We need a small toy for next season: an attack helicopter that springs up into a robot when its nose button is pressed or hits something. We sell to one big toy chain that reopens our price every year, so this has to be cheap, and cheap to put together. Plan on 200,000 a year. It's for children from four up and must pass EN 71. No batteries, and small bits mustn't come off in a child's fingers.

The child pushes it forward along the floor and lets go at about 1 m/s, and it should run on for at least 2 m on a hard floor. The button should need no more than 4 N, and bumping a skirting board at 0.5 m/s should set it off too. It should then stand up by itself within a second, on its own wheels. I want the arms to open as it rises, so it gets visibly wider. The stub wings should lie flat and point straight out to the sides in both forms. Both rotors should spin by hand on the helicopter. A child must be able to fold it back without tools.

For the box, the helicopter has to stay within 200 mm long, 170 wide and 75 high with the rotors at any angle. The robot can be up to 160 tall and 210 wide. Keep it under 100 g. Children will bear down on it with about 20 N while pushing, and will pull the open wing tips forward or press them down with 10 N. None of that should break it.

# The design

**What the push, the bump and the box ask for**

At 78 g, the toy moving at 1 m/s carries ½ × 0.078 × 1² = 0.039 J. Over 2 m that pays for only 0.02 N of drag, under 3% of its weight. Soft tyres and plain bearings can use all of that, so the toy needs an energy store.

A bump at 0.5 m/s brings about 10 mJ, which limits the work needed to release the latch. The 170 mm width decides whether the arms may stay fixed, and the 100 g decides how the energy is stored.

**Storing the push**

A flywheel takes up energy during the forward push and gives it back afterwards. Three steel discs of 18 × 1 weigh 6 g, with an inertia of ½mr² = 2.4 × 10⁻⁷ kg m². Three gear stages of 26:10, 27:10 and 28:8 step the axle up 24.6 times. On 25 mm tyres at 1 m/s the discs turn at about 18,800 rpm and hold 0.47 J. Over 2 m that allows about 0.25 N of drag.

Two stages would be simpler. Without the 28:8 stage, the same energy needs 12 times the inertia, or 73 g of discs at this diameter, and the toy passes 100 g.

The gears are acetal, module 0.5. A click clutch in the first compound gear slips when a child forces the wheels. I estimate 15 N mm there, which is 15 × 2.6 / 12.5 = 3 N at the tyres.

**Standing up with the chest level**

With one hinge at the waist and a rigid upper body, the nose would end up pointing at the ceiling and the wings would stand on edge. A second sprung hinge at the chest would cure that, but it needs its own springs and stops.

I use a parallelogram instead. The abdomen is the front link and the canopy the rear one, both 55.6 between pivots. The chest then stays level through the whole 90 degrees. The links come no nearer than about 41 degrees to dead centre, so the chain cannot jam or flip. The head rides on the canopy and lies face down inside the folded toy.

**Springs at the waist**

Folded, the upper body's weight asks about 18 N mm at the waist, most of it from 24 g of chest and arms at 55.5 mm. Two torsion springs of 0.6 wire, 5.4 mean diameter and six turns give 0.42 N mm per degree together. Set at 30 degrees, they give 13 N mm open and 51 folded, nearly three times the need. Their coils tighten onto 4.4 trunnions and still clear them by at least 0.1 in diameter.

**Arms that widen without turning**

Fixed arms would leave the helicopter 184 wide, over the limit. Arms on a single pivot would swing the wings backward. So each arm rides on two acetal links of 28.2. Swinging them 58 degrees carries the arm 17 inward and 21 aft while the wing keeps pointing sideways.

A spring of 0.4 wire opens each arm, with 2.3 N mm open and 7.5 shut. The open stop is the front link's tail against the rear link's eye, 6.8 from the pivot. A 10 N forward pull on the wing therefore puts 10 × cos 10° × 28.2 / 6.8 = 41 N on it.

**One button frees everything**

Separate catches for the arms would need linking to the button. Here a keel under each shut arm drops inside the tray's side wall as the body folds, so the waist latch alone holds all of it.

The button slides in the nose and meets the latch end to end only when the toy is folded. It crosses a gap of 0.5, then pushes the latch's bar off its 1 mm of hook. Two identical return springs give about 1 N each at release. Friction at the hook brings the total to an estimated 2.5 to 3 N. Over the full 2.3 stroke that is at most 7 mJ, inside the bump's 10 mJ.

**Rotors that must not meet the tail or the wall**

The main blades reach 65 from their spindle and pass 10.8 in front of the tail rotor's circle. A blade left pointing within about 17 degrees of the tail would strike it as the canopy rises. Four toes under the rotor hub therefore slide off two ramps on the mast, which parks the blades roughly 20 degrees or more away. The rotor turns on a moulded spindle of 6, enough for hand spinning.

The bump sets the blades' reach. The button's face stands 68.4 ahead of the spindle and goes in by 2.3, so the blades must stay within 68.4 − 2.3 = 66.1. At 75, a blade parked 20 degrees off straight ahead would meet a skirting board about 3 before the button does. The free rotor would then have to swing aside, which it does only while friction on the board stays under about tan 20° = 0.36, and plastic on paint can reach that. At 65 the blades stay 1.1 behind even the pressed button, which covers the joints' play, though the rotor looks smaller for it.

**Axle and wheels**

Two wheels share the 20 N, so each carries 10 N at 13.9 outside the gearbox wall. That is 139 N mm on a 2 mm steel axle, about 180 MPa. A 1.5 axle would see about 420 MPa and bend.

The robot stands on its tyres and a toe roller 46 ahead of the axle. The latched helicopter also stands on two nose wheels.

**Processes at 200,000 a year**

Everything except the metal parts is injection moulded:
- ABS for shells, hubs, rotors and gearbox housings.
- Acetal for gears, links, latch and button.
- TPE for tyres.

Shell walls are generally 1.2 with a degree of draft. Shells open along the mould's pull, and slides or side cores are kept for the cross holes of hinges and nose axle, the trunnions, the intakes on the arms and the tray's ribs. There are 39 different mouldings, which is the price of this much movement.

Pins and shafts are cold headed in C10C steel, mostly 1.5 or 2 in diameter, and knurled where they are pressed in. The flywheel is three stamped discs, because 1 mm strip can be punched with hole and rim together. Springs are coiled. The only bought parts are fifteen tapping screws, twelve 2 × 6 and three 2 × 10. There are no cables or batteries.

**Putting it together**

1. Fill the gear case, cement on the partition, add the flywheel and cement its case.
2. Build the arms, set them with the button and springs in the lower nose, and close the upper nose.
3. Press the chest pin into the abdomen, fit the latch and back, and close chin and chest round the pin with two screws.
4. Put the waist springs and trunk on the leg block and press in the waist pins.
5. Lay roller and gearbox in the tray and screw the leg block down, which clamps the gearbox's feet.
6. Close the tail, fit tail rotor and wheels, then pin on the canopy with head and rotor.

The tray, chin and arms can be unscrewed. The cemented gearbox and pressed hinges are not meant for repair.

**Check against the brief**

- Helicopter size: met. It is 173 long from the button to the tail rotor's circle, 150 wide, and 67 high over that circle; the limits are 200, 170 and 75.
- Robot size: met. It is 184 wide and 127 tall as parked, about 133 with a blade at its park limit, against 210 and 160.
- Mass: met, at an estimated 78 g of the 100 allowed.
- Run of 2 m: to be tested. The energy allows 0.25 N of drag. Wear of the flywheel's plain ABS bearings needs watching; if they don't last, the cases must get acetal bushes.
- Button under 4 N and release at 0.5 m/s: to be tested; the sums give 3 N and 7 mJ. The button meets the board first, wherever the blades point.
- Up within a second and standing on its wheels: to be tested.
- Arms open as it rises: to be tested. The span grows by 34, but the arms must swing out within about the first 12 degrees of the rise, before their rear links meet the canopy. Both times have to be worked out from the springs and masses, and the shoulder springs made stronger if the arms lag.
- Wings flat and sideways: met. They droop about 3 towards their tips.
- Both rotors spin by hand: met on the folded toy, with 10.8 between their circles.
- Folding without tools: to be tested with children. The arms must be squeezed in as well, and the last degree before the latch clicks needs a squeeze in the hand, because the nose wheels reach the floor first.
- 20 N while pushing: the axle doesn't bend at 180 MPa, as cold-drawn C10C yields at about 300. Its fatigue as it turns under load, at the collar and knurls, is still to be calculated. The rest is to be tested.
- 10 N on a wing tip: to be tested. Pressed down, it puts about 53 MPa in the links. Pulled forward, it puts about the same in the stop, and 10 × 51 / 6.9 = 74 N along each link. Acetal yields near 65, so the margin is thin. These sums leave out the sharp inside corners at the front link's spring pocket and tail, which need radii and a stress calculation before release.
- EN 71 and small parts: to be tested. Rotor cap and missiles are cemented on pegs for this.
- Price: not costed, and nor is the assembly. Quotes for the 39 mouldings and a timed trial build are needed before tools are ordered.

The main doubt is the folded nose. With the tray held and the nose in the air, its tip has an 85 mm lever on the waist. I estimate that the leg block and the gearbox's feet begin to yield somewhere between 33 and 54 N there. On the floor the nose wheels take that push. A closer stress analysis of the leg block and the feet must show whether they need thicker sections.

design.py (build123d, millimetres) builds the pieces and their assembly, and ends with product, the parts list, where each made piece names the folder of its shop programs. Its other words: bodies: what moves as one, the first standing still; joins: how the copies of a body hold; joints: a tree, each at 0 in the pose drawn; stops: copies that meet at the end of a range; loops: pins that close a linkage; couples: gears, screws, belts and cables; rolls: how it runs on the floor; springs: their two ends; order: each copy with the way it comes from, and how far; show: about six seconds of the product at work; along: threaded on before the wire is fixed; yearly: how many are made in a year; spec: the ratings, loads, sizes and flows of such a product. Part 1 of 3:

FILE: design.py
"""Transforming helicopter robot: a moulded toy with a flywheel drive, which springs from helicopter to robot."""

import functools
import math

from build123d import *

# The nose points to -y and the robot's left hand to +x. Shells share the product's origin, on the floor under the rear axle;
# tables give their left half. Wheels, gears, links, pins and springs stand about their own axes.

# ---------------------------------------------------------------- shop sizes
WALL, DRAFT, RIB_DRAFT, EDGE, LEAD = 1.2, 1, 0.6, 0.5, 0.3  # LEAD: the chamfer of pins, pegs and bores
SCREW_D, PILOT_D, CLEAR_D, WELL_D, BOSS_D = 2, 1.6, 2.2, 4.3, 4.4
PIN_D, PIN_TIGHT_D, PIN_CLOSE_D, PIN_FREE_D = 2, 1.98, 2.1, 2.2  # tight holes take a knurl; gears and links run in close ones
WIRE_D, WIRE_TIGHT_D, WIRE_CLOSE_D, WIRE_FREE_D = 1.5, 1.48, 1.6, 1.7
LEAST_DRAFT, PEG_D, CEMENT_GAP, SOCKET_GAP = 0.55, 2, 0.06, 0.05
CORNER_R, ROOT_R = WALL / 2, WALL / 4  # inside corners between walls, and at the roots of ribs
SHUT_OFF_DRAFT = 4  # of the edges along which one half of a mould passes the other
LEAST_WALL, VESTIGE_ROOM = 0.9, 0.6  # a gate's vestige stands up to 0.5 proud

# ---------------------------------------------------------------- axes along x, as (y, z)
AXLE = (0, 12.5)
ROLLER = (-46, 3.9)
WAIST = (-16.5, 14.5)
SPINE = (-3.5, 55.5)  # from the waist to the chest, and from the tail to the canopy hinge
TAIL_HINGE = (1, 37.5)
CHEST = (WAIST[0] + SPINE[0], WAIST[1] + SPINE[1])
CANOPY = (TAIL_HINGE[0] + SPINE[0], TAIL_HINGE[1] + SPINE[1])
NOSE_WHEEL_D = 10
NOSE_AXLE = (-37.9, SPINE[1] - SPINE[0] + NOSE_WHEEL_D / 2)  # the latched helicopter stands on its nose wheels
TAIL_ROTOR = (57, 52.5)
FOLD, LATCHED = 91, 90  # squeezed in the hand to the stop, and sprung back against the hook

# ---------------------------------------------------------------- upright axes of the left arm, as (x, y)
FRONT_SHOULDER, REAR_SHOULDER = (11.5, -21.1), (8.3, -14.7)
LINK_L, LINK_ANGLE, SWING = 28.2, 10, 58  # the open links stop well short of dead centre; each arm shuts 17 inward and 21 aft
LINK_END = (LINK_L * math.cos(math.radians(LINK_ANGLE)), LINK_L * math.sin(math.radians(LINK_ANGLE)))
FRONT_ELBOW, REAR_ELBOW = [(x + LINK_END[0], y + LINK_END[1]) for x, y in (FRONT_SHOULDER, REAR_SHOULDER)]
SLOT_FLOOR, SLOT_TOP, LINK_PLAY = 78.4, 83.3, 0.15
LINK_Z, LINK_H = SLOT_FLOOR + LINK_PLAY, SLOT_TOP - SLOT_FLOOR - 2 * LINK_PLAY
LINK_PIN_L, SHOULDER_PIN_TOP, ELBOW_PIN_TOPS = 12, 85, (83.1, 84.6)  # steel pins carry the links

# ---------------------------------------------------------------- features that the pieces share
PLAN, SIDE, FRONT = "z", "x", "y"  # sketch planes by their normal: outlines are (x, y), (y, z) and (x, z)
UP, DOWN, AHEAD, BEHIND, INWARD = (0, 0, 1), (0, 0, -1), (0, -1, 0), (0, 1, 0), (-1, 0, 0)
CUT, KEEP, APART = Mode.SUBTRACT, Mode.INTERSECT, Mode.PRIVATE


def spot(view, point, level):
    """The point of a sketch, in space."""
    u, v = point[:2]
    return Vector({PLAN: (u, v, level), SIDE: (level, u, v), FRONT: (u, level, v)}[view])


def box(u0, u1, v0, v1):
    return [(u0, v0), (u1, v0), (u1, v1), (u0, v1)]


def whole(half):
    """An outline from its left half."""
    return [*half, *((-p[0], *p[1:]) for p in reversed(half) if p[0])]


def paired(*outlines):
    """Outlines on the left side, and their mirror images."""
    return [[(side * x, v) for x, v in outline] for outline in outlines for side in (1, -1)]


def shrunk(outline, by):
    """An outline with each side moved inward."""
    turn = math.copysign(1, sum(a[0] * b[1] - b[0] * a[1] for a, b in zip(outline, outline[1:] + outline[:1])))
    out = []
    for a, p, b in zip(outline[-1:] + outline[:-1], outline, outline[1:] + outline[:1]):
        m, n = (Vector(s[1] - t[1], t[0] - s[0]).normalized() * turn for s, t in ((a, p), (p, b)))
        step = (m + n) * (by / (1 + m.dot(n)))
        out.append((p[0] + step.X, p[1] + step.Y, *(r - by for r in p[2:])))
    return out


def sketch(view, outline, level):
    """A face from its corners; a corner's third figure is its radius."""
    face = Face(Wire.make_polygon([spot(view, p, level) for p in outline]))
    for p in outline:
        if len(p) > 2:
            face = face.fillet_2d(p[2], [face.vertices().sort_by_distance(spot(view, p, level))[0]])
    return face


def feature(solid, mode=Mode.ADD, both=False):
    """Adds a solid to the piece or cuts it away; both: on the right side too."""
    solids = [*solid.solids(), *(solid.mirror(Plane.YZ).solids() if both else [])]
    if mode != APART:
        add(solids, mode=mode)
    return solid


def pad(view, outline, start, end, draft=0, mode=Mode.ADD, both=False):
    """Extrudes an outline from start to end, narrowing by the draft."""
    base = sketch(view, outline, start)
    if not draft:
        return feature(Solid.extrude(base, spot(view, (0, 0), end - start)), mode, both)
    tip = sketch(view, shrunk(outline, abs(end - start) * math.tan(math.radians(draft))), end)
    return feature(Solid.make_loft([base.outer_wire(), tip.outer_wire()], ruled=True), mode, both)


def rib(view, outline, start, end, toward, mode=Mode.ADD, both=False):
    """A pad that lies along the mould's pull: its two flat sides close in by the draft toward the way given."""
    solid, toward = pad(view, outline, start, end, mode=APART), Vector(toward)
    root = min((spot(view, p, 0) for p in outline), key=toward.dot)
    for level, other in ((start, end), (end, start)):
        inward = spot(view, (0, 0), other - level).normalized() - toward * math.tan(math.radians(RIB_DRAFT))
        solid = solid.split(Plane(root + spot(view, (0, 0), level) - toward * 0.01, z_dir=inward), Keep.TOP)
    return feature(solid, mode, both)


def boss(view, centre, d, start, end, draft=0, mode=Mode.ADD, both=False):
    """A round boss or hole from start to end, narrowing by the draft."""
    high, across = abs(end - start), Vector(0, 1, 0) if view == SIDE else Vector(1, 0, 0)
    base = Plane(spot(view, centre, start), across, spot(view, (0, 0), end - start))
    narrow = d / 2 - high * math.tan(math.radians(draft))
    return feature(Solid.make_cone(d / 2, narrow, high, base) if draft else Solid.make_cylinder(d / 2, high, base), mode, both)


def pilot(view, centre, start, end, both=False):
    """The cored hole in which a screw cuts its thread."""
    boss(view, centre, PILOT_D + abs(end - start) * math.tan(math.radians(LEAST_DRAFT)), start, end, LEAST_DRAFT, CUT, both)


def turned(view, centre, profile, mode=Mode.ADD, both=False):
    """Revolves a profile of (radius, level) about the axis through centre."""
    across = Vector(0, 1, 0) if view == SIDE else Vector(1, 0, 0)
    corners = [spot(view, centre, p[1]) + across * p[0] for p in profile]
    face = Face(Wire.make_polygon(corners))
    for p, corner in zip(profile, corners):
        if len(p) > 2:
            face = face.fillet_2d(p[2], [face.vertices().sort_by_distance(corner)[0]])
    return feature(Solid.revolve(face, 360, Axis(spot(view, centre, 0), spot(view, (0, 0), 1))), mode, both)


def bore(view, centre, d, mouth, end, both=False):
    """A hole for a pin or peg, with a lead-in at its mouth."""
    inward = math.copysign(LEAD, end - mouth)
    turned(view, centre, [(0, mouth), (d / 2 + LEAD, mouth), (d / 2, mouth + inward), (d / 2, end), (0, end)], CUT, both)


def peg(view, centre, d, root, tip, both=False):
    """A peg with a lead-in at its tip."""
    back = math.copysign(LEAD, root - tip)
    turned(view, centre, [(0, root), (d / 2, root), (d / 2, tip + back), (d / 2 - LEAD, tip), (0, tip)], both=both)


def faceted(corners, wall=0, edge=0, open_to=(), centred=True):
    """The faceted body over its corners, with edges of that radius; with wall, the room inside, open toward the ways given."""
    hull = ConvexPolyhedron([*corners, *((-x, y, z) for x, y, z in corners if centred and x)], mode=APART)
    reach = hull.bounding_box()
    body, done = Solid.make_box(*(v + 20 for v in reach.size), Plane(reach.min - Vector(10, 10, 10))), []
    for face in sorted(hull.faces(), key=lambda f: -round(f.area, 4)):
        out = face.normal_at()
        out *= math.copysign(1, out.dot(face.center() - hull.center()))
        if all(out.dot(n) < 0.997 or abs(out.X + n.X) < 1e-6 < abs(n.X) for n in done):
            done.append(out)
            depth = -3 if any(out.dot(Vector(way).normalized()) > 0.9 for way in open_to) else wall + edge
            body = body.split(Plane(face.center() - out * depth, z_dir=out), Keep.BOTTOM)
    return body.offset_3d([], edge) if edge else body


def trim(view, level, keep):
    """Cuts the piece off at a level; keep: +1 or -1, the side that stays."""
    split(bisect_by=Plane(spot(view, (0, 0), level), z_dir=spot(view, (0, 0), keep)), keep=Keep.TOP)


def relief(corners, height, view, outline, start, end, draft=0, both=False, centred=True):
    """A panel that follows a faceted body, raised or (below zero) sunk; its sides run along the mould's pull."""
    column = pad(view, outline, start, end, draft, APART)
    skin = faceted(corners, -height, centred=centred)
    feature(column & skin if height > 0 else column - skin, Mode.ADD if height > 0 else CUT, both)


def pocket(corners, view, outline, mouth, end, radius):
    """The room inside an outline, down to the wall of a faceted body, with draft and with its corners rounded."""
    core = pad(view, shrunk(outline, radius), mouth, end, mode=APART)
    rim = Plane(spot(view, (0, 0), mouth), z_dir=spot(view, (0, 0), end - mouth))
    core = core.draft(core.faces() - core.faces().filter_by(rim), rim, RIB_DRAFT)
    return (core & faceted(corners, WALL + radius)).offset_3d([], radius)


def windows(corners, depth, view, outline, start, end, sill):
    """A sunk pane in each flank of a faceted body: outline gives its upper edges along the pull, sill its lower ones from the side."""
    pane = pad(view, outline, start, end, RIB_DRAFT, APART) & pad(SIDE, sill, 0, 20, mode=APART)
    feature(pane - faceted(corners, depth), CUT, both=True)


def inside_corners(solid):
    """The edges at which two faces meet in a sharp hollow."""
    def hollow(edge):
        faces, middle = solid.faces().filter_by(lambda face: edge in face.edges()), edge @ 0.5
        a, b = faces[0].normal_at(middle), faces[-1].normal_at(middle)
        return a.dot(b) < 0.8 and solid.is_inside(middle + (a - b) * 0.02)
    return solid.edges().filter_by(hollow)


def mirrored(left):
    with BuildPart() as right:
        add(left.mirror(Plane.YZ))
    return right.part


# ---------------------------------------------------------------- tray
TRAY_BOTTOM, FLOOR = 2.5, 2.5 + WALL
TRAY_END = -14.5
TRAY = [(6, -61, TRAY_BOTTOM), (14.7, -53.2, TRAY_BOTTOM), (13.4, TRAY_END, TRAY_BOTTOM),
        (6.6, -62.6, 4.1), (16.3, -53.9, 4.1), (16.34, TRAY_END + 0.05, 6.3),
        (6.8, -63.2, 28), (16.7, -54.3, 28), (16.7, TRAY_END + 0.35, 28)]
TRAY_RIM = [(-66, 7.1), (-62.8, 7.1), (-54.2, 9.1), (-31.6, 20), (-31.2, 21), (-20, 21.7), (TRAY_END + 1, 21.7), (TRAY_END + 1, 0), (-66, 0)]
TRAY_RIB = [(-27.2, 8.6), (-24.4, 8.6), (-15, 17.6), (-15, 19.6), (-16.4, 19.6)]
EAR_INSIDE, EAR_TOP, EAR_Y = 18.55, 24.6, (-20.5, -13.5)
EAR_ROOT = [(15.8, 15.6), (EAR_INSIDE + WALL, 20.4), (EAR_INSIDE + WALL, 21.6), (15.8, 21.6)]
TRAY_SCREWS = [(11.7, -25), (11.7, -11.2)]
TRAY_SEAT, TRAY_BOSS_TOP = 4.3, 5.3
TRAY_HAUNCH = [(14.05, 3.6), (14.15, 8.2), (15.4, 11.6), (15.7, 11.6), (15.7, 6.1)]
TRAY_INSIDE, KEEL_ENTRY = 15.4, (-53.5, -40)  # where the arms' keels drop in
ROLLER_D, ROLLER_W = 7.8, 3.4
ROLLER_PIN_L = 10
ROLLER_SEAT = box(-ROLLER_PIN_L / 2 - 0.15, ROLLER_PIN_L / 2 + 0.15, ROLLER[0] - WIRE_FREE_D / 2, ROLLER[0] + WIRE_FREE_D / 2)


def make_tray():
    with BuildPart() as tray:
        feature(faceted(TRAY))
        feature(faceted(TRAY, WALL, open_to=[UP, BEHIND]), CUT)
        pad(SIDE, TRAY_RIM, -30, 30, mode=KEEP)
        # Lead-in for the keels, on the inner edge of the sloping rim
        (y0, z0), (y1, z1) = TRAY_RIM[2:4]
        rim = [(y, z0 + (z1 - z0) * (y - y0) / (y1 - y0)) for y in KEEL_ENTRY]
        ends = [Wire.make_polygon([(TRAY_INSIDE + dx, y, z + dz) for dx, dz in ((-0.4, -1.1), (0.55, 0.3), (-0.4, 0.3))]) for y, z in rim]
        feature(Solid.make_loft(ends, ruled=True), CUT, both=True)
        # Floor that runs on under the gearbox
        pad(PLAN, whole([(13.2, TRAY_END - 1), (13.2, -8.6), (7.5, -6), (7.5, 3)]), FLOOR, TRAY_BOTTOM)
        # Slanted ribs and ears
        pad(SIDE, TRAY_RIB, 16, 18.2, both=True)
        rib(FRONT, EAR_ROOT, -17, TRAY_END, DOWN, both=True)
        pad(PLAN, box(EAR_INSIDE, EAR_INSIDE + WALL, *EAR_Y), 20.4, EAR_TOP, DRAFT, both=True)
        # Haunches at the foot of the walls, screw wells
        rib(FRONT, TRAY_HAUNCH, -32, TRAY_END - 0.3, UP, both=True)
        for at in TRAY_SCREWS:
            boss(PLAN, at, 6.2, FLOOR - 0.4, TRAY_BOSS_TOP, both=True)
            boss(PLAN, at, WELL_D, TRAY_BOTTOM - 1, TRAY_SEAT, mode=CUT, both=True)
            boss(PLAN, at, CLEAR_D, TRAY_SEAT, TRAY_BOSS_TOP, mode=CUT, both=True)
        # Slot of the toe roller
        y, z = ROLLER
        pad(PLAN, box(-6.4, 6.4, y - 5.6, y + 5.6), TRAY_BOTTOM, 1.9)
        pad(PLAN, ROLLER_SEAT, z - WIRE_FREE_D / 2, FLOOR, mode=CUT)
        pad(PLAN, box(-2, 2, y - 4.4, y + 4.4), 1, FLOOR, mode=CUT)
    return tray.part


def make_toe_roller():
    r, w = ROLLER_D / 2, ROLLER_W / 2
    with BuildPart() as roller:
        turned(PLAN, (0, 0), [(0, -w), (1.6, -w), (r, -w + 0.1, 1.2), (r, w - 0.1, 1.2), (1.6, w), (0, w)])
        for mouth in (-w, w):
            bore(PLAN, (0, 0), WIRE_TIGHT_D, mouth, 0)
    return roller.part


# ---------------------------------------------------------------- leg block
HUMP_TOP = 29.3
HUMP = [(8.55, -30.6, 0), (7.6, -31.8, 0), (8.3, -29.9, 19), (7.2, -30.8, 19.6), (6.7, -19.8, HUMP_TOP), (8.2, -19.4, 27.7),
        (6.7, -9.4, HUMP_TOP), (8.2, -9.4, 27.7), (8.55, -9, 0)]
FEET = [(8.1, -30, 0), (7.7, -41.3, 0), (6.7, -48.4, 0), (7.8, -30, 8.6), (7.3, -41.3, 8.6), (6.3, -47.8, 5.7)]
SHIN_X, THIGH_SLOPE = (3.2, 6.6), ((-30.8, 19.6), (-19.8, HUMP_TOP))
THIGH_PLATE_X, THIGH_POCKET = (2.9, 6), box(2.55, 6.3, -30.7, -21.9)
CATCH_HALF, CATCH_STEP, CATCH_TOP, HOOK_UNDER, HOOK_LIP, HOOK_RAMP = 2.3, 10.2, 18, 15.4, (-34.4, 15.9), 60
CATCH = [(-39.4, 8), (-39.3, CATCH_STEP), (-37.1, CATCH_STEP), (-37, CATCH_TOP), (HOOK_LIP[0] - (CATCH_TOP - HOOK_LIP[1]) / math.tan(math.radians(HOOK_RAMP)), CATCH_TOP),
         HOOK_LIP, (HOOK_LIP[0], HOOK_UNDER), (-35.5, HOOK_UNDER), (-35.6, 8)]
TRUNNION_D, TRUNNION_ROOT, TRUNNION_END, LEG_BOSS_TOP, BUTTRESS_TOP = 4.4, 7.9, 13.15, 10.9, 24.5
WAIST_COIL_R, WAIST_WIRE, WAIST_TURNS, WAIST_PITCH, WAIST_LEGS, WAIST_SET = 2.7, 0.6, 6, 0.62, (6, 8), 30
SPRING_SEAT = WAIST[0] + WAIST_COIL_R + WAIST_WIRE / 2
ABDOMEN_RIM = -12.9
ABDOMEN_BACK = ABDOMEN_RIM + WALL
WAIST_EYE_X, HINGE_PIN_L = (13.3, 15), 7
FOOT_X, FOOT_Y, FOOT_TOP, SPIGOT_D = 13.2, (-29.2, -7.6), TRAY_BOSS_TOP + 1.4, 3.6  # the gearbox's feet, which the tray's screws clamp


def make_leg_block():
    with BuildPart() as legs:
        feature(faceted(HUMP, edge=EDGE))
        feature(faceted(FEET, edge=EDGE))
        trim(PLAN, FLOOR, 1)
        # Five plates in a pocket on each thigh, three ribs on each shin
        relief(HUMP, -0.25, PLAN, THIGH_POCKET, 31, 19, both=True)
        (y0, z0), (y1, z1) = THIGH_SLOPE
        for k in range(5):
            a, b = 0.02 + 0.152 * k, 0.14 + 0.152 * k
            (ya, za), (yb, zb) = [(y0 + (y1 - y0) * t, z0 + (z1 - z0) * t) for t in (a, b)]
            pad(SIDE, [(ya, za - 0.4), (ya + 0.1, za + 0.65), (yb - 0.1, zb + 0.2), (yb + 0.3, zb - 0.4)], *THIGH_PLATE_X, both=True)
        for k in range(3):
            x = SHIN_X[0] + 1.3 * k
            rib(SIDE, [(-31.85, 8), (-31.75, 12.4), (-31.3, 19.2), (-30.3, 19.2), (-30.6, 8)], x, x + 0.9, UP, both=True)
        feature(faceted(HUMP, WALL, open_to=[DOWN, BEHIND]), CUT)
        pad(PLAN, whole([(6.3, -32.6), (6.1, -39.2)]), FLOOR, 7.4, DRAFT, CUT)
        pad(PLAN, box(3.9, 6, -44, -39), FLOOR, 6.2, DRAFT, CUT, both=True)
        # Groove between the shins; the roof ends before the belt's back
        rib(SIDE, [(-33, 8.6), (-31.1, 8.6), (-30.55, 20.5), (-33, 20.5)], -2.7, 2.7, DOWN, CUT)
        pad(SIDE, [(-13.2, 35), (-13.2, 27), (ABDOMEN_BACK, 25), (-5, 25), (-5, 35)], -10, 10, mode=CUT)
        # The walls' inner rear edges lean forward
        pad(PLAN, whole([(6.4, -12), (8.4, -8.5)]), 26, FLOOR, SHUT_OFF_DRAFT / 2, CUT)
        # Catch, and the window through which its hook is moulded
        pad(PLAN, box(-6.4, 6.4, -38, -36.7), 7.6, FLOOR, RIB_DRAFT)
        rib(SIDE, CATCH, -CATCH_HALF, CATCH_HALF, UP)
        pad(PLAN, box(-4, 4, -35.6, -33), 7, 9, mode=CUT)
        # The stem's rear edges taper to the hook
        pad(PLAN, [(0, -34.8), (2.6, -36.3), (4, -35.4), (2.6, -33.2)], 7, HOOK_UNDER, SHUT_OFF_DRAFT, CUT, both=True)
        # Gap between the toes
        pad(PLAN, whole([(2.8, -50), (2.6, -42.8), (1.5, -41.2)]), 10, FLOOR, DRAFT, CUT)
        pad(PLAN, ROLLER_SEAT, FLOOR, ROLLER[1], mode=CUT)
        boss(SIDE, ROLLER, WIRE_FREE_D, ROLLER_SEAT[0][0], ROLLER_SEAT[1][0], mode=CUT)
        # The side walls stand on the gearbox's feet
        pad(PLAN, box(6, 10, FOOT_Y[0] - 0.25, 0), FLOOR, FOOT_TOP, RIB_DRAFT, CUT, both=True)
        # Screw bosses, whose spigots locate the feet; the rear ones bear the springs' legs and carry the waist's stops
        (x, front), (_, rear) = TRAY_SCREWS
        pad(PLAN, [(8, front - 3), (x + 2.2, front - 3, 2), (x + 2.2, front + 3, 2), (8, front + 3)], FOOT_TOP, LEG_BOSS_TOP, RIB_DRAFT, both=True)
        pad(PLAN, [(8, SPRING_SEAT - 0.02), (x + 2.2, SPRING_SEAT - 0.02, 2), (x + 2.2, rear + 2, 2), (8, rear + 2)], LEG_BOSS_TOP, FOOT_TOP, RIB_DRAFT, both=True)
        pad(PLAN, box(8, 10.4, ABDOMEN_BACK, ABDOMEN_BACK + 2.2), LEG_BOSS_TOP, BUTTRESS_TOP, both=True)
        for at in TRAY_SCREWS:
            peg(PLAN, at, SPIGOT_D, FOOT_TOP, TRAY_BOSS_TOP + 0.1, both=True)
            pilot(PLAN, at, TRAY_BOSS_TOP, LEG_BOSS_TOP, both=True)
        # Trunnions of the waist, with blind holes in which the pins bottom
        boss(SIDE, WAIST, TRUNNION_D, TRUNNION_ROOT, TRUNNION_END, DRAFT, both=True)
        bore(SIDE, WAIST, PIN_TIGHT_D, TRUNNION_END, WAIST_EYE_X[1] - HINGE_PIN_L, both=True)
    return legs.part


# ---------------------------------------------------------------- flywheel drive
MODULE, SHIFT, BACKLASH = 0.5, 0.35, 0.1
MESHES = [(26, 10), (27, 10), (28, 8)]  # wheel and pinion: 24.6 to 1 in all; their grease is left out
SHAFT_ANGLES = [110, 228, 177]  # from each shaft to the next, about x from +y
SHAFTS = [AXLE]
for (wheel, pinion), angle in zip(MESHES, SHAFT_ANGLES):
    apart = MODULE * (wheel + pinion) / 2
    SHAFTS.append((SHAFTS[-1][0] + apart * math.cos(math.radians(angle)), SHAFTS[-1][1] + apart * math.sin(math.radians(angle))))
PHASES = [0]
for (wheel, pinion), angle in zip(MESHES, SHAFT_ANGLES):
    PHASES.append(angle + 180 + 180 / pinion - (PHASES[-1] - angle) * wheel / pinion)
CASE_X, CASE_WALL, FLYWHEEL_WALL, PARTITION_X = 6.7, WALL, 1.1, (-1.9, -0.8)
CASE_RADII = [8.5, 8.8, 8.8, 10.6]
CASE_EARS, CASE_EYE = [(-27.2, 6.4), (8.4, 6.6)], (8.6, 23.5)
EAR_T, PEG_ROOM, FOOT_ROOT_R = 1.6, 0.3, 0.5
END_FLOAT = 0.1  # at each end of every shaft
GEAR_FROM, GEAR_TO = PARTITION_X[1] + END_FLOAT, CASE_X - CASE_WALL - END_FLOAT
GEAR_PLANES = [(3.5, 5.2), (1.1, 3.1), (-0.5, 0.7)]  # faces of the three wheels, further apart than they can float
GEAR_HUB_D, PINION_DISC_D = 3.3, 6.3
CLUTCH_R, CLUTCH_NOTCH_R, CLUTCH_NOTCHES, CLUTCH_WEB = 4.9, 5.23, 16, 0.8  # crests and roots of the ring
PAWL_R, PAWL_T, PAWL_NOSE_D, PAWL_LIFT = 4.3, 0.8, 1.4, 0.25  # each nose springs in by PAWL_LIFT, and has 0.6 of room to do so
CLUTCH_FLOOR = GEAR_PLANES[1][0] + CLUTCH_WEB
PAWL_UNDER = CLUTCH_FLOOR + 0.05
FLYWHEEL_D, FLYWHEEL_T, FLYWHEEL_DISCS, FLYWHEEL_X = 18, 1, 3, -5.25  # 0.35 clear of both walls
FLYWHEEL_SHAFT_L, GEAR_PIN_L, AXLE_L = 13, CASE_X - PARTITION_X[0], 46
COLLAR_D, COLLAR_T = 3, 0.6  # on axle and flywheel shaft: the gears are pressed home against them
THRUST_H, WEB_GATE_R, PINION_GATE_R, RIM_GATE_R = 0.2, 3.5, 2, 5.7  # the gears' gates lie on faces that run free
CLUTCH_RIM_TOP = GEAR_PLANES[0][0] - VESTIGE_ROOM
AXLE_END_D, AXLE_END_L = 1.8, 7.3  # the axle gear slips over the hubs' knurls


def gear(teeth, shift, addendum, start, end):
    """Involute teeth about z, one of them pointing along x."""
    pitch = MODULE * teeth / 2
    base, tip, root = pitch * math.cos(math.radians(20)), pitch + MODULE * (addendum + shift), pitch - MODULE * (1.35 - shift)
    involute = lambda r: math.tan(a := math.acos(min(base / r, 1))) - a
    thick = MODULE * (math.pi / 2 + 2 * shift * math.tan(math.radians(20))) - BACKLASH / 2
    half = lambda r: thick / (2 * pitch) + involute(pitch) - involute(r)
    polar = lambda r, a: (r * math.cos(a), r * math.sin(a), start)
    low = max(base, root)
    edges = []
    for k in range(teeth):
        mid, step = 2 * math.pi * k / teeth, 2 * math.pi / teeth
        for side in (-1, 1):
            edges.append(Edge.make_three_point_arc(*(polar(r, mid + side * half(r)) for r in (low, (low + tip) / 2, tip))))
            if low > root:
                edges.append(Edge.make_line(polar(root, mid + side * half(low)), polar(low, mid + side * half(low))))
        edges.append(Edge.make_line(polar(tip, mid - half(tip)), polar(tip, mid + half(tip))))
        edges.append(Edge.make_line(polar(root, mid + half(low)), polar(root, mid + step - half(low))))
    extrude(Face(Wire.combine(edges)[0]), end - start, dir=UP)


def wheel_teeth(stage):
    gear(MESHES[stage][0], -SHIFT, 1.05, *GEAR_PLANES[stage])


def pinion_teeth(stage, start, end):
    gear(MESHES[stage][1], SHIFT, 0.85, start, end)


def make_axle_gear():
    with BuildPart() as wheel:
        wheel_teeth(0)
        boss(PLAN, (0, 0), GEAR_HUB_D + 0.2, GEAR_PLANES[0][1], GEAR_FROM + COLLAR_T, RIB_DRAFT)
        bore(PLAN, (0, 0), PIN_TIGHT_D, GEAR_FROM + COLLAR_T, GEAR_TO)
    return wheel.part


def make_clutch_wheel():
    start, end = GEAR_PLANES[1]
    ring = [Vector(CLUTCH_R if k % 2 else CLUTCH_NOTCH_R, 0).rotate(Axis.Z, 180 * k / CLUTCH_NOTCHES) for k in range(2 * CLUTCH_NOTCHES)]
    with BuildPart() as wheel:
        wheel_teeth(1)
        trim(PLAN, CLUTCH_RIM_TOP, -1)
        boss(PLAN, (0, 0), GEAR_HUB_D, start, GEAR_FROM)
        # Ring of shallow notches, whose flanks of 22 degrees lift the pawls both ways
        pad(PLAN, [(corner.X, corner.Y) for corner in ring], CLUTCH_FLOOR, end, mode=CUT)
        bore(PLAN, (0, 0), WIRE_CLOSE_D, CLUTCH_FLOOR, GEAR_FROM)
    return wheel.part


def make_clutch_pinion():
    start, end = PAWL_UNDER, GEAR_PLANES[1][1]
    pitch = 360 / CLUTCH_NOTCHES
    with BuildPart() as pinion:
        # Each spoke carries a leading and a trailing pawl, so that the clutch slips alike both ways
        with BuildSketch(Plane.XY.offset(start)):
            Circle(PAWL_R + PAWL_T / 2)
            Circle(PAWL_R - PAWL_T / 2, mode=CUT)
            Rectangle(2 * CLUTCH_R, 2 * PAWL_R * math.sin(math.radians(pitch)), mode=CUT)
            for first in (-pitch, pitch):
                with PolarLocations(CLUTCH_R + PAWL_LIFT - PAWL_NOSE_D / 2, 2, first):
                    Circle(PAWL_NOSE_D / 2)
            Rectangle(1.6, 2 * PAWL_R)
            Circle(PINION_DISC_D / 2)
        extrude(amount=end - start)
        pinion_teeth(0, end, GEAR_PLANES[0][1])
        bore(PLAN, (0, 0), WIRE_CLOSE_D, GEAR_PLANES[0][1], start)
    return pinion.part


def make_second_gear():
    with BuildPart() as wheel:
        wheel_teeth(2)
        pinion_teeth(1, GEAR_PLANES[2][1], GEAR_PLANES[1][1] - END_FLOAT)
        boss(PLAN, (0, 0), GEAR_HUB_D, GEAR_PLANES[2][0], GEAR_TO)
        bore(PLAN, (0, 0), WIRE_CLOSE_D, GEAR_TO, GEAR_FROM)
    return wheel.part


PINION_FROM = FLYWHEEL_X + FLYWHEEL_DISCS * FLYWHEEL_T  # it reaches through the partition, and the discs are pressed against it


def make_flywheel_pinion():
    with BuildPart() as pinion:
        pinion_teeth(2, PINION_FROM, GEAR_TO - COLLAR_T)
        bore(PLAN, (0, 0), WIRE_TIGHT_D, GEAR_TO - COLLAR_T, PINION_FROM)
    return pinion.part


def make_flywheel_disc():
    with BuildPart() as disc:
        with BuildSketch():
            Circle(FLYWHEEL_D / 2)
            Circle(WIRE_TIGHT_D / 2, mode=CUT)
        extrude(amount=FLYWHEEL_T)
    return disc.part


def case_outline(level, less=0):
    """The band round the four shafts' circles."""
    circles = [(Vector(c), r - less) for c, r in zip(SHAFTS, CASE_RADII)]
    circles = [circles[k] for k in (0, 1, 3)]
    normals = []
    for (a, r), (b, s) in zip(circles, circles[1:] + circles[:1]):
        normals.append(math.atan2((b - a).Y, (b - a).X) - math.acos((r - s) / (b - a).length))
    on = lambda k, a: spot(SIDE, tuple(circles[k % 3][0] + Vector(math.cos(a), math.sin(a)) * circles[k % 3][1])[:2], level)
    edges = []
    for k, a in enumerate(normals):
        before = normals[k - 1]
        edges += [Edge.make_three_point_arc(on(k, before), on(k, before + (a - before) % (2 * math.pi) / 2), on(k, a)), Edge.make_line(on(k, a), on(k + 1, a))]
    return Wire(edges)


def case_body(start, end, less=0, mode=Mode.ADD, draft=DRAFT, corner=0):
    narrow = abs(end - start) * math.tan(math.radians(draft))
    body = Solid.make_loft([case_outline(start, less), case_outline(end, less + narrow)], ruled=True)
    if corner:
        body = body.fillet(corner, body.edges().filter_by_position(Axis.X, end - 0.01, end + 0.01))
    return feature(body, mode)


def case_ears(start, end):
    for (y, z), (sy, sz) in zip([*CASE_EARS, CASE_EYE], (SHAFTS[3], SHAFTS[0], SHAFTS[1])):
        way = Vector(sy - y, sz - z).normalized()
        boss(SIDE, (y, z), 4.2, start, end)
        pad(SIDE, [(y + way.X * a - way.Y * b, z + way.Y * a + way.X * b) for a, b in box(0, 4, -1.9, 1.9)], start, end)


def case_cup(rim, side, wall):
    cup = case_body(rim, side * CASE_X, mode=APART, corner=wall * 1.5)
    # Foot, rounded into the wall and forked round the spigots of the leg block
    x = side * TRAY_SCREWS[0][0]
    foot = shrunk(box(*FOOT_Y, TRAY_BOSS_TOP, FOOT_TOP), -abs(side * 10 - rim) * math.tan(math.radians(LEAST_DRAFT)))
    cup += pad(SIDE, foot, rim, side * FOOT_X, LEAST_DRAFT, APART)
    feature(cup.fillet(FOOT_ROOT_R, inside_corners(cup).filter_by(lambda edge: edge.center().Z > FOOT_TOP)))
    case_ears(rim, rim + side * EAR_T)
    for _, y in TRAY_SCREWS:
        r = (SPIGOT_D + SOCKET_GAP) / 2
        boss(PLAN, (x, y), 2 * r, FLOOR, LEG_BOSS_TOP, mode=CUT)
        pad(PLAN, box(x, side * 15, y - r, y + r), FLOOR, LEG_BOSS_TOP, mode=CUT)
    case_body(rim, side * (CASE_X - wall), wall, CUT, corner=wall / 2)
    boss(SIDE, CASE_EYE, CLEAR_D, rim, side * CASE_X, mode=CUT)


def thrust_boss(at, d, gate_r, face, back):
    """A boss that holds a gear off the wall's face, and round it a groove in which the vestige of the gear's gate runs."""
    way = math.copysign(1, face - back)
    floor = back + way * LEAST_WALL
    turned(SIDE, at, [(gate_r - 0.7, face), (gate_r - 0.55, floor), (gate_r + 0.7, floor), (gate_r + 1.1, face)], CUT)
    boss(SIDE, at, d, face, face + way * THRUST_H)


def make_gear_case():
    floor = CASE_X - CASE_WALL
    with BuildPart() as case:
        case_cup(PARTITION_X[1], 1, CASE_WALL)
        thrust_boss(SHAFTS[0], 4, WEB_GATE_R, floor, CASE_X)
        thrust_boss(SHAFTS[1], 2.6, PINION_GATE_R, floor, CASE_X)
        for at, d in zip(SHAFTS, (PIN_CLOSE_D, WIRE_TIGHT_D, WIRE_TIGHT_D, WIRE_CLOSE_D)):
            boss(SIDE, at, d, floor - THRUST_H, CASE_X, mode=CUT)
        for at in CASE_EARS:
            peg(SIDE, at, PEG_D, PARTITION_X[1], PARTITION_X[0] - EAR_T)
    return case.part


def make_partition():
    with BuildPart() as plate:
        case_body(*PARTITION_X, draft=0)
        case_ears(*PARTITION_X)
        thrust_boss(SHAFTS[2], GEAR_HUB_D, WEB_GATE_R, *reversed(PARTITION_X))
        for at, d in ((SHAFTS[0], PIN_FREE_D), (SHAFTS[3], 6), (CASE_EYE, CLEAR_D)):
            boss(SIDE, at, d, *PARTITION_X, mode=CUT)
        # The far ends of the gear pins locate it, and it is cemented on the case's rim; the pegs only pass through
        for places, d in ((CASE_EARS, PEG_D + PEG_ROOM), (SHAFTS[1:3], WIRE_D + SOCKET_GAP)):
            for at in places:
                boss(SIDE, at, d, PARTITION_X[0], PARTITION_X[1] + THRUST_H, mode=CUT)
    return plate.part


def make_flywheel_case():
    floor, thrust = FLYWHEEL_WALL - CASE_X, FLYWHEEL_X - END_FLOAT
    with BuildPart() as case:
        case_cup(PARTITION_X[0], -1, FLYWHEEL_WALL)
        # Thrust boss, which keeps the flywheel's face off the wall
        boss(SIDE, SHAFTS[3], 3.6, floor, thrust)
        bore(SIDE, SHAFTS[3], WIRE_CLOSE_D, thrust, -CASE_X)
        boss(SIDE, SHAFTS[0], PIN_CLOSE_D, floor, -CASE_X, mode=CUT)
        for at in CASE_EARS:
            boss(SIDE, at, PEG_D + CEMENT_GAP, PARTITION_X[0], PARTITION_X[0] - EAR_T, mode=CUT)
    return case.part


# ---------------------------------------------------------------- rear wheels, about their own axis with +z outward
TYRE_D, TYRE_W, WHEEL_X, HUB_D, TREAD_BLOCKS = 25, 8.4, 20.6, 17, 26
HUB_W, TYRE_GRIP = TYRE_W - 0.6, 0.2
RIM = [(HUB_D / 2 - 0.04, HUB_W / 2), (HUB_D / 2, 2.1), (HUB_D / 2 + 0.16, 2), (HUB_D / 2 + 0.2, 0)]  # the bead keeps the tyre on
RIM += [(r, -z) for r, z in reversed(RIM[:-1])]


def make_tyre():
    r, w, bore = TYRE_D / 2, TYRE_W / 2, HUB_D / 2
    with BuildPart() as tyre:
        turned(PLAN, (0, 0), [*((seat - TYRE_GRIP, z) for seat, z in RIM), (bore + 1.4, -w), (r, -w, 1.4), (r, w, 1.4), (bore + 1.4, w)])
        for z in (-1.5, 0, 1.5):
            turned(PLAN, (0, 0), [(r + 0.2, z - 0.45), (r - 0.25, z - 0.15), (r - 0.25, z + 0.15), (r + 0.2, z + 0.45)], CUT)
        for side in (-1, 1):
            with Locations((0, 0, side * (w - 1))), PolarLocations(r, TREAD_BLOCKS, 90 / TREAD_BLOCKS * side):
                Box(1.2, 1, 2.4, mode=CUT)
            with Locations((0, 0, side * 0.75)), PolarLocations(r, TREAD_BLOCKS, -90 / TREAD_BLOCKS * side):
                Box(0.4, 0.7, 1.5, mode=CUT)
    return tyre.part


def make_hub():
    r, w = HUB_D / 2, HUB_W / 2
    with BuildPart() as hub:
        turned(PLAN, (0, 0), [(0, w), (3.3, w - 0.2, 2.2), (3.4, 1.4), (3.9, 1.4), (4, 2.4), (4.8, 2.4), (5, 1.2), (7, 1.2), (7.5, w),
                              *RIM, (r - 1.1, -w), (r - 1.3, 0), (2.2, 0), (2.1, -w - 1), (0, -w - 1)])
        with PolarLocations(6, 5, 20):
            with Locations((0, 0, 0.6)):
                Box(1.3, 3.6, 1.4, mode=CUT)
        bore(PLAN, (0, 0), AXLE_END_D - 0.02, -w - 1, AXLE_L / 2 - WHEEL_X)
    return hub.part


# ---------------------------------------------------------------- tail
BOOM = [(0, -8, 17.6), (8.6, -7.8, 18), (10.2, -7.7, 26.5), (6, -7.9, 34.2), (0, -8, 34.5),
        (0, 6, 34.4), (0, 6, 17.4), (8.2, 6, 17.8), (9.6, 6, 26.3), (5.4, 6, 34), (0, 38, 32.2), (2.4, 38, 31.9), (4.8, 38, 26.4), (3.2, 38, 20.6),
        (0, 50, 21.6), (2, 50, 21.8), (0, 56.5, 25), (1.9, 56.3, 25.2), (2.6, 56.2, 26.6), (1.8, 56.3, 28.6), (0, 56.5, 28.8)]
FIN = [(34.5, 30.5), (40.5, 35.5, 10), (52.4, 56, 1.5), (61.2, 56, 1.5), (56.6, 39), (55.2, 30), (55.8, 27), (44, 27)]
KEEL_FIN = [(32, 22), (37.5, 15.5), (41, 9.5, 1.5), (45, 9.5, 1.5), (49.5, 23)]
TAIL_BORDER = [(-3.4, 27.4), (-0.8, 20.4), (5, 20.4), (5, 21.4), (0, 21.4), (-2.2, 27.4)]
SADDLE = [(38.6, 35), (38.6, 29), (40, 27.9), (55, 27.9), (55, 35)]
TAIL_SCREWS, TAIL_BAYS = [CASE_EYE, (30, 26)], [(-10, -5.1), (-3.9, 2), (3.2, 41)]
TAIL_SKIN = [(-10, 10), (12, 10), (12, 20.6), (-6, 20.6), (-6, 40), (-10, 40)]  # front wall and floor, whose edges lean away from the gearbox
TAIL_LUG_X, TAIL_LUG_R, TAIL_BOSS_X = 6.9, 2.8, 3
TAILPLANE_Z, TAILPLANE_ROOT = (25.2, 26.8), (44.5, 53)
TAILPLANE = [(1, 42.6), (1, TAILPLANE_ROOT[0]), (5, TAILPLANE_ROOT[0]), (22.5, 47.2, 2), (22.5, 52.2, 2), (5, TAILPLANE_ROOT[1])]
TAIL_BLADE_R, TAIL_BLADE_W, TAIL_HUB_T, TAIL_ROTOR_POSE = 14.2, 2.8, 2.2, 66
TAIL_JOURNAL_D = 2.5  # the shoulder of the headed pin


@functools.cache
def tail_half():
    with BuildPart() as half:
        feature(faceted(BOOM, edge=EDGE))
        trim(SIDE, 0, 1)
        pad(SIDE, FIN, 0, 1.5, 20)
        pad(SIDE, KEEL_FIN, 0, 1.4, 25)
        # Spine with its beacon and two bands, front border, blister, saddle of the fin, rib of the keel fin, two rows of rivets
        pad(SIDE, [(8, 33), (9, 34.9), (29, 33.6), (30, 31.5)], 0, 1.6, 8)
        pad(SIDE, [(9.6, 34), (9.8, 35.9, 0.9), (12.8, 35.7, 0.9), (13, 34)], 0, 1.3, 12)
        for y in (27.6, 30.6):
            relief(BOOM, 0.35, SIDE, box(y, y + 1.2, 30.8, 36), 0, 12)
        relief(BOOM, 0.3, SIDE, TAIL_BORDER, 5, 12)
        relief(BOOM, 0.5, SIDE, [(y, z, 2.1) for y, z in box(6.4, 11.4, 23.4, 28)], 5, 12)
        relief(BOOM, 0.3, SIDE, SADDLE, 0, 12)
        pad(SIDE, [(39.2, 14.8), (45.9, 15.8), (46.2, 16.8), (38.6, 15.8)], 1.2, 1.7, 20)
        for k in range(6):
            y = 8.5 + 3.6 * k
            relief(BOOM, 0.3, SIDE, [(y, z, 0.35) for y, z in box(y, y + 1.9, 29.4, 30.2)], 3, 12)
        for k in range(4):
            y = 17 + 3.6 * k
            relief(BOOM, 0.2, SIDE, [(y, z, 0.35) for y, z in box(y, y + 0.8, 24.4, 25.2)], 3, 12)
        # Lug of the canopy's hinge
        y, z = TAIL_HINGE
        pad(SIDE, [(y - TAIL_LUG_R, 33), (y - TAIL_LUG_R, z + TAIL_LUG_R, TAIL_LUG_R - 0.05), (y + TAIL_LUG_R, z + TAIL_LUG_R, TAIL_LUG_R - 0.05), (y + TAIL_LUG_R, 33)], 0, TAIL_LUG_X, DRAFT)
        boss(SIDE, TAIL_HINGE, PIN_FREE_D, 0, TAIL_LUG_X, mode=CUT)
        # Three rounded bays, between which two ribs sit on the gearbox; ways for gearbox and tailplane
        feature(Compound([pocket(BOOM, SIDE, box(*bay, 10, 40), 0, 12, CORNER_R) for bay in TAIL_BAYS]), CUT)
        case_body(0, CASE_X + 0.2, -0.1, CUT, 0.5)
        feature(case_body(0, CASE_X + 0.2, -0.6, APART, SHUT_OFF_DRAFT) & pad(SIDE, TAIL_SKIN, 0, 12, DRAFT, APART), CUT)
        pad(SIDE, box(TAILPLANE_ROOT[0] - 0.08, TAILPLANE_ROOT[1] + 0.08, TAILPLANE_Z[0] - 0.08, TAILPLANE_Z[1] + 0.08), 0, 6, RIB_DRAFT, CUT)
        pad(SIDE, box(TAILPLANE[0][1] - VESTIGE_ROOM, TAILPLANE_ROOT[0] + 1, TAILPLANE_Z[0] - 0.08, TAILPLANE_Z[1] + 0.08), 0, TAILPLANE[0][0] + 0.05, RIB_DRAFT, CUT)
    return half.part


def make_tail_left():
    with BuildPart() as tail:
        add(tail_half())
        # Screw bosses
        for at, start in zip(TAIL_SCREWS, (PARTITION_X[1] + EAR_T, 0)):
            feature(boss(SIDE, at, BOSS_D, 12, start, DRAFT, APART) & faceted(BOOM, 0.5))
        for at, end in zip(TAIL_SCREWS, (6, 4.75)):
            pilot(SIDE, at, 0, end)
        boss(SIDE, TAIL_ROTOR, 5.4, 1, TAIL_BOSS_X, 5)
        boss(SIDE, TAIL_ROTOR, PIN_TIGHT_D, 0, TAIL_BOSS_X, mode=CUT)
    return tail.part


TAIL_SEATS = [PARTITION_X[0] - EAR_T - WALL, -1.8]


def make_tail_right():
    with BuildPart() as tail:
        add(tail_half().mirror(Plane.YZ))
        # Screw wells
        for at, end, seat in zip(TAIL_SCREWS, (PARTITION_X[0] - EAR_T, 0), TAIL_SEATS):
            feature(boss(SIDE, at, 6.6, -12, end, DRAFT, APART) & faceted(BOOM, 0.5))
            boss(SIDE, at, WELL_D + 0.3, -12, seat, DRAFT, CUT)
            boss(SIDE, at, CLEAR_D, seat, 0, mode=CUT)
        case_body(0, -CASE_X - 0.2, -0.1, CUT, 0.5)
        boss(SIDE, TAIL_ROTOR, PIN_FREE_D, 0, -0.7, mode=CUT)
    return tail.part


def make_tailplane():
    with BuildPart() as plane:
        pad(PLAN, whole(TAILPLANE), *TAILPLANE_Z)
    return plane.part


def make_tail_rotor():
    with BuildPart() as rotor:
        with BuildSketch(Plane.XY.offset(0.5)):
            with PolarLocations((TAIL_BLADE_R + 4) / 2, 4):
                SlotOverall(TAIL_BLADE_R - 4, TAIL_BLADE_W)
            with PolarLocations(3.5, 4):
                Rectangle(4, 1.8)
        extrude(amount=1.3)
        boss(PLAN, (0, 0), 5.6, 0, TAIL_HUB_T)
        bore(PLAN, (0, 0), TAIL_JOURNAL_D + 0.2, TAIL_HUB_T, 0)
    return rotor.part


# ---------------------------------------------------------------- abdomen and latch
NECK_X, NECK_TOP, THIGH_X, THIGH_END = 6, 71.4, (8.9, 14.5), 18.3
ABDOMEN = [(NECK_X, NECK_TOP), (NECK_X, 62), (14.3, 62), (14.3, 56.6), (13.8, 56), (13.8, 45.8), (12.2, 43), (14.6, 39.5), (14.6, 24.5),
           (THIGH_X[1], THIGH_END), (THIGH_X[0], THIGH_END), (THIGH_X[0], 29.6), (3.3, 33.2), (3.3, 35.3)]
FACE_Y, FACE_LEAN = -19.5, 0.1
ABDOMEN_FACE = [(0, FACE_Y, 0), (0, FACE_Y, 80), (13, FACE_Y + 13 * FACE_LEAN, 0), (13, FACE_Y + 13 * FACE_LEAN, 80), (17, -13.5, 0), (17, -13.5, 80), (17, -5, 0), (17, -5, 80)]
BUCKLE_Y = -20.4  # lands on the catch's step
MASK = [  # outline on the left half of the face, height
    ([(0, 55.3), (7.9, 57), (12.9, 56.4), (12.9, 61.9), (0, 61.9)], 0.8),  # breast band
    ([(3, 53.8), (3, 52.4), (11.8, 55), (11.8, 56)], 0.5),  # brow
    ([(1.8, 48.9), (4.6, 46.2), (8.6, 47.2), (11.6, 51), (12, 53.6)], 0.7),  # eye
    ([(7.4, 44.8), (10.4, 42.8), (12.9, 45.8), (12.9, 51.4), (9.6, 46.6)], 0.6),  # cheek
    ([(3.6, 40.2), (5.4, 40.6), (7, 45), (5.4, 45.4)], 0.5),  # jaw
    ([(3.5, 35.4), (3.5, 33.4), (9.2, 29.8), (12.9, 29.6), (12.9, 36.4), (10.2, 37.6), (7.8, 35.8)], 0.7),  # hip plate
    ([(9.3, 28.8), (9.3, 25.8), (10.4, 24), (12.9, 24), (12.9, 28.8)], 0.6),  # thigh plate
]
MASK_GROOVES = [([(4.4, 48.9), (5.4, 47.6), (8.2, 48.4), (10.2, 51.4)], 0.35),
                *(([(9.6, z + 1), (9.6, z + 0.4), (12.4, z - 0.7), (12.4, z - 0.1)], 0.35) for z in (31.8, 33.3, 34.8))]

MASK_MIDDLE = [([(2.3, 49.4), (2.3, 53.8)], -20.5), ([(2.5, 42), (4.6, 45.7), (2.3, 48.4)], -20.8), ([(2.1, 39.3), (3, 42.4)], -20.3),
               ([(6.6, 35.4), (7, 37.9)], BUCKLE_Y)]  # forehead, snout, chin and buckle: half outline, front
ABDOMEN_SCREWS, BARREL_D, BARREL_X = [(7.4, 50), (11.7, 26.8)], 4.6, NECK_X - 0.2
ABDOMEN_SEAT = ABDOMEN_BACK + 0.5
# Pockets behind the face. Three ribs a side between them carry a hand's push on the folded nose to the buckle and the waist
MIDDLE_X, BELT_RIB, UPPER_RIB = 4.1, (35.85, 37.15), (52, 53.3)
CHANNEL_X, FLANK_X = [(5.45, 6.55), (7.85, 8.95)], (10.15, 13.35)
WIDE_POCKETS = [
    whole([(MIDDLE_X, UPPER_RIB[1]), (MIDDLE_X, 61), (NECK_X - WALL, 62.6), (NECK_X - WALL, NECK_TOP - WALL)]), box(-MIDDLE_X, MIDDLE_X, 42.4, UPPER_RIB[0]),
    *paired([(FLANK_X[0], 44.2), (11.6, 44.2), (12.6, 46.2), (12.6, 60.8), (CHANNEL_X[0][0], 60.8), (CHANNEL_X[0][0], 52.2), (8.6, 52.2), (FLANK_X[0], 50)],
            [(FLANK_X[0], BELT_RIB[1]), (FLANK_X[1], BELT_RIB[1]), (FLANK_X[1], 39.1), (11.6, 41.8), (FLANK_X[0], 41.8)],
            box(*FLANK_X, 28.8, BELT_RIB[0]), box(*FLANK_X, THIGH_END - 2, 24.8))]
NARROW_POCKETS = [
    box(-MIDDLE_X, MIDDLE_X, 38.6, 39.7),
    *paired(*(box(*x, BELT_RIB[1], 48) for x in CHANNEL_X), box(*CHANNEL_X[1], 31.6, BELT_RIB[0]), [(3.4, 34.6), (CHANNEL_X[0][1], 32.6), (CHANNEL_X[0][1], 35.6), (3.4, 35.6)])]
LATCH_Y, LATCH_BAR_Y, LATCH_TRAVEL, LATCH_POST = (-15, -13), (-17.8, WAIST[0] + HOOK_UNDER - WAIST[1]), 1.9, (42, 43.4)
LATCH_BED = LATCH_Y[0] - 0.1
LATCH = [(3.9, 32), (3.9, 38.8), (2.9, 39.8), (2.9, 55.6), (3.9, 55.6), (3.9, 57.6), (2, 58.6), (2, 73.1)]  # only its bar shows
LATCH_EYE = (2.6, 33.4, 37.4)
COIL_D, COIL_WIRE, COIL_TURNS, COIL_FREE, COIL_FITTED, COIL_Y = 3, 0.25, 10, 12, 8, -14.6  # return springs


def on_face(outline, height, mode=Mode.ADD):
    """Relief on both halves of the abdomen's V-shaped face."""
    lift = lambda points, by: Wire.make_polygon([(x, FACE_Y + FACE_LEAN * x - by, z) for x, z in points])
    if mode == CUT:
        return feature(Solid.make_loft([lift(outline, height), lift(outline, 2)], ruled=True), CUT, both=True)
    top = [(0 if p[0] == 0 else q[0], q[1]) for p, q in zip(outline, shrunk(outline, 0.3))]
    feature(Solid.make_loft([lift(outline, -0.1), lift(top, height)], ruled=True), both=True)


def make_abdomen():
    with BuildPart() as abdomen:
        pad(FRONT, whole(ABDOMEN), ABDOMEN_RIM, -21, DRAFT)
        feature(faceted(ABDOMEN_FACE), KEEP)
        for outline, height in MASK:
            on_face(outline, height)
        for outline, height in MASK_GROOVES:
            on_face(outline, height, CUT)
        for half, front in MASK_MIDDLE:
            pad(FRONT, whole(half), -18.6, front, 14)
        pad(FRONT, whole([(1.5, 43.1), (2.9, 45.6), (1.5, 47.2)]), -21, -20.35, 14, CUT)
        pad(FRONT, whole([(1, 43.2), (0.9, 44.4), (1.3, 45.6)]), -20.3, -20.7)
        for z in (50.4, 51.9):
            pad(FRONT, box(-1.3, 1.3, z, z + 0.9), -21, -20.2, mode=CUT)
        for outlines, radius in ((WIDE_POCKETS, CORNER_R), (NARROW_POCKETS, ROOT_R)):
            feature(Compound([pocket(ABDOMEN_FACE, FRONT, outline, ABDOMEN_RIM, -21, radius) for outline in outlines]), CUT)
        # Eyes of the waist and barrel of the chest's hinge
        y, z = WAIST
        rib(SIDE, [(y - 1.6, 24), (y - 3.3, 20.5), (y - 3.3, z - 3.3, 3.1), (y + 3.3, z - 3.3, 3.1), (y + 3.5, THIGH_END), (y + 3.5, 24)], *WAIST_EYE_X, AHEAD, both=True)
        bore(SIDE, WAIST, PIN_FREE_D, WAIST_EYE_X[1], 13, both=True)
        boss(SIDE, CHEST, BARREL_D, -BARREL_X, BARREL_X)
        pad(SIDE, box(CHEST[0], FACE_Y + 1, CHEST[1] - BARREL_D / 2, CHEST[1]), -BARREL_X, BARREL_X)
        pad(FRONT, box(-BARREL_X, BARREL_X, NECK_TOP - 0.9, NECK_TOP + 0.08), -18.6, ABDOMEN_RIM, RIB_DRAFT)
        boss(SIDE, CHEST, PIN_TIGHT_D, -NECK_X, NECK_X, mode=CUT)
        bore(SIDE, CHEST, PIN_TIGHT_D, BARREL_X, 0, both=True)
        # Ways, stops, spring bed and spring post of the latch; screw holes
        pad(FRONT, box(-4.7, 4.7, 30, 35.55), ABDOMEN_RIM, LATCH_BAR_Y[0] - 0.15, DRAFT, CUT)
        pad(FRONT, box(-4.15, 4.15, 35, UPPER_RIB[1] + 1), ABDOMEN_RIM, LATCH_BED, mode=CUT)
        pad(FRONT, box(-2.6, 2.6, 68, 74), ABDOMEN_RIM, LATCH_BED, mode=CUT)
        pad(FRONT, box(3.1, 4.5, UPPER_RIB[0] + 0.2, LATCH[3][1] - LATCH_TRAVEL + 0.04), -18.6, LATCH_Y[1], RIB_DRAFT, both=True)
        pad(FRONT, box(-0.6, 0.6, 42, 52.4), -18.7, COIL_Y - COIL_D / 2 - 0.2)
        pad(FRONT, box(-1.45, 1.45, LATCH_POST[0] - 0.04, LATCH_POST[1] + 0.04), -18.7, LATCH_Y[1], RIB_DRAFT)
        for at in ABDOMEN_SCREWS:
            pilot(FRONT, at, ABDOMEN_RIM, -17.75, both=True)
    return abdomen.part


def make_abdomen_back():
    with BuildPart() as back:
        # Plate that shuts the abdomen
        pad(FRONT, whole(ABDOMEN), ABDOMEN_RIM, ABDOMEN_BACK)
        # Way for the trigger, pads for the waist springs' legs, screw seats
        pad(FRONT, box(-2.6, 2.6, NECK_TOP - 0.6, 74), ABDOMEN_RIM, ABDOMEN_BACK, mode=CUT)
        pad(FRONT, box(10.3, 13.2, 19.5, 23.5), ABDOMEN_RIM, SPRING_SEAT, both=True)
        for at in ABDOMEN_SCREWS:
            boss(FRONT, at, 4.2, ABDOMEN_BACK, ABDOMEN_SEAT, both=True)
            boss(FRONT, at, CLEAR_D, ABDOMEN_RIM, ABDOMEN_SEAT, mode=CUT, both=True)
    return back.part


def make_latch():
    half, bar, top = LATCH_EYE
    (front, back), (bar_front, bar_back) = LATCH_Y, LATCH_BAR_Y
    with BuildPart() as latch:
        pad(FRONT, whole(LATCH), back, bar_front, RIB_DRAFT)
        pad(FRONT, box(-5, 5, 35.2, 75), bar_front, front, mode=CUT)
        pad(FRONT, box(-half, half, bar - 0.03, top), back, bar_front, RIB_DRAFT, CUT)
        # Room for the hook behind the bar, the ramp across the whole bar that rides over it, window of the spring
        pad(FRONT, box(-half, half, 30, bar + 1), back, bar_back, RIB_DRAFT, CUT)
        pad(SIDE, [(bar_front, bar - 1.1), (bar_front, bar + 0.55), (bar_front + 2.7, bar + 0.55)], -half, half, mode=CUT)
        pad(FRONT, box(-1.65, 1.65, LATCH_POST[0], LATCH_POST[1] + COIL_FITTED), back, front, mode=CUT)
    return latch.part


# ---------------------------------------------------------------- chest
SEAM, CHIN_SEAM = SLOT_FLOOR, CHEST[1]
HOOD = [(3.3, -47, 76), (2.7, -46.7, 81.1), (7.4, -20, 91.7), (13.2, -20, 76)]
COCKPIT = [(7.6, -21.9, 90.7), (9, -17.1, 94.3), (12.4, -9.6, 95.6), (15.8, -6.2, 89.6), (16.2, -6, 88.5), (16.3, -5.7, 81), (16.3, -10, 81), (10.2, -22.2, 81)]
CHEEKS = [[(7, -31.2, 83.2), (8.9, -31.4, 76), (7.4, -28.5, 85.2), (9.5, -27.8, 84.6), (10.3, -27.8, 76), (5, -31.2, 83.2), (5, -28, 76)],
          [(8.4, -25.6, 87.6), (9.6, -27.6, 84.4), (10.2, -27.7, 76), (11.8, -25, 86.6), (12.8, -24.6, 76), (13.9, -20.6, 86.3), (14.3, -20.6, 76),
           (13.6, -17.5, 85), (13.9, -17, 76), (8.4, -20, 88), (7, -27.6, 84.4), (6.8, -27.7, 76)]]
COCKPIT_WINDOW = [(9.6, -18.4), (10.3, -14.6), (12.5, -9.8), (15.2, -7.4), (18, -7.4), (18, -19)]
COCKPIT_SILL = [(-20, 99), (-20, 91.5), (-17.2, 85.6), (-12, 85.4), (-7, 89.2), (-7, 99)]
COCKPIT_PILLAR = [(7.5, -21.7), (11, -21.9), (11.8, -20.2), (7.9, -20.3)]
SLOT_EDGE, NOSE_REAR = -24.2, CHEST[0] + 7.5
LOWER_NOSE = [(3.1, -47, 81), (2.9, -46.6, 73.2), (12.6, -21, 81), (7.4, -33.8, CHIN_SEAM), (12.1, -21, CHIN_SEAM)]
JOWLS = [(9.2, -29.2, 81), (13, -24.8, 81), (14.3, -21, 81), (14.3, NOSE_REAR, 81),
         (8.9, -29, CHIN_SEAM), (12.75, -24.6, CHIN_SEAM), (14.05, -20.8, CHIN_SEAM), (14.05, NOSE_REAR - 0.2, CHIN_SEAM)]
CHIN = [(6.6, -34.6, 72), (12.6, -24.6, 72), (14.1, -20.8, 72), (14.1, NOSE_REAR, 72), (5.6, -32, 66.6), (12.3, -24.2, 66.6), (13.9, -20.6, 66.6),
        (13.9, -13, 67.5), (12.6, -14.9, 64.7), (11, -18.6, 63.2), (11, -22.4, 63.2), (5.6, -25.6, 63.2)]
NOSE_SCREWS, NOSE_SEAT = [(4.9, -28)], CHIN_SEAM - WALL
NOSE_FLOOR = CHIN_SEAM + WALL
TRIGGER_Z, TRIGGER_HALF, TRIGGER_Y, TRIGGER_TRAVEL, TRIGGER_POST = (75.2, 78.2), 2.3, (-49.4, -23.6), 2.3, (-34.2, -32)
TRIGGER_BED, TRIGGER_ROOF, TRIGGER_PLAY = (-41.6, -23.9), (-42, -22.6), 0.1
BRACKET_X, BRACKET_FLOOR, RIB_X = (7, 11.3), 7.85, (8.3, 11.1)
SHOULDER_COIL_R, SHOULDER_WIRE, SHOULDER_TURNS, SHOULDER_PITCH, SHOULDER_LEGS, SHOULDER_SET = 1.5, 0.4, 5, 0.42, (3, 9), 25
SHOULDER_SEAT = SHOULDER_COIL_R + SHOULDER_WIRE / 2  # from the pin to the faces on which the spring's legs bear
PEDESTAL_D, PIN_SEAT_L, PIN_SOCKET_D = 4.1, 2.8, PIN_D + SOCKET_GAP  # the holes have draft above their seats
EAR_WAY_FLOOR = 88.3
SHOULDER_SOCKET_D = PIN_D + 0.15  # room for the scatter of two mouldings across the 23 between the shoulders
SHOULDER_PIN_FOOT = SHOULDER_PIN_TOP - LINK_PIN_L
NOSE_WHEEL_X, NOSE_PIN_L, STRUT_HALF = (2.45, 5.7), 10, 2.2
CHEST_PIN_L, TAIL_PIN_L = 16.5, 19
CHEST_SEAT_X = CHEST_PIN_L / 2 + 0.5
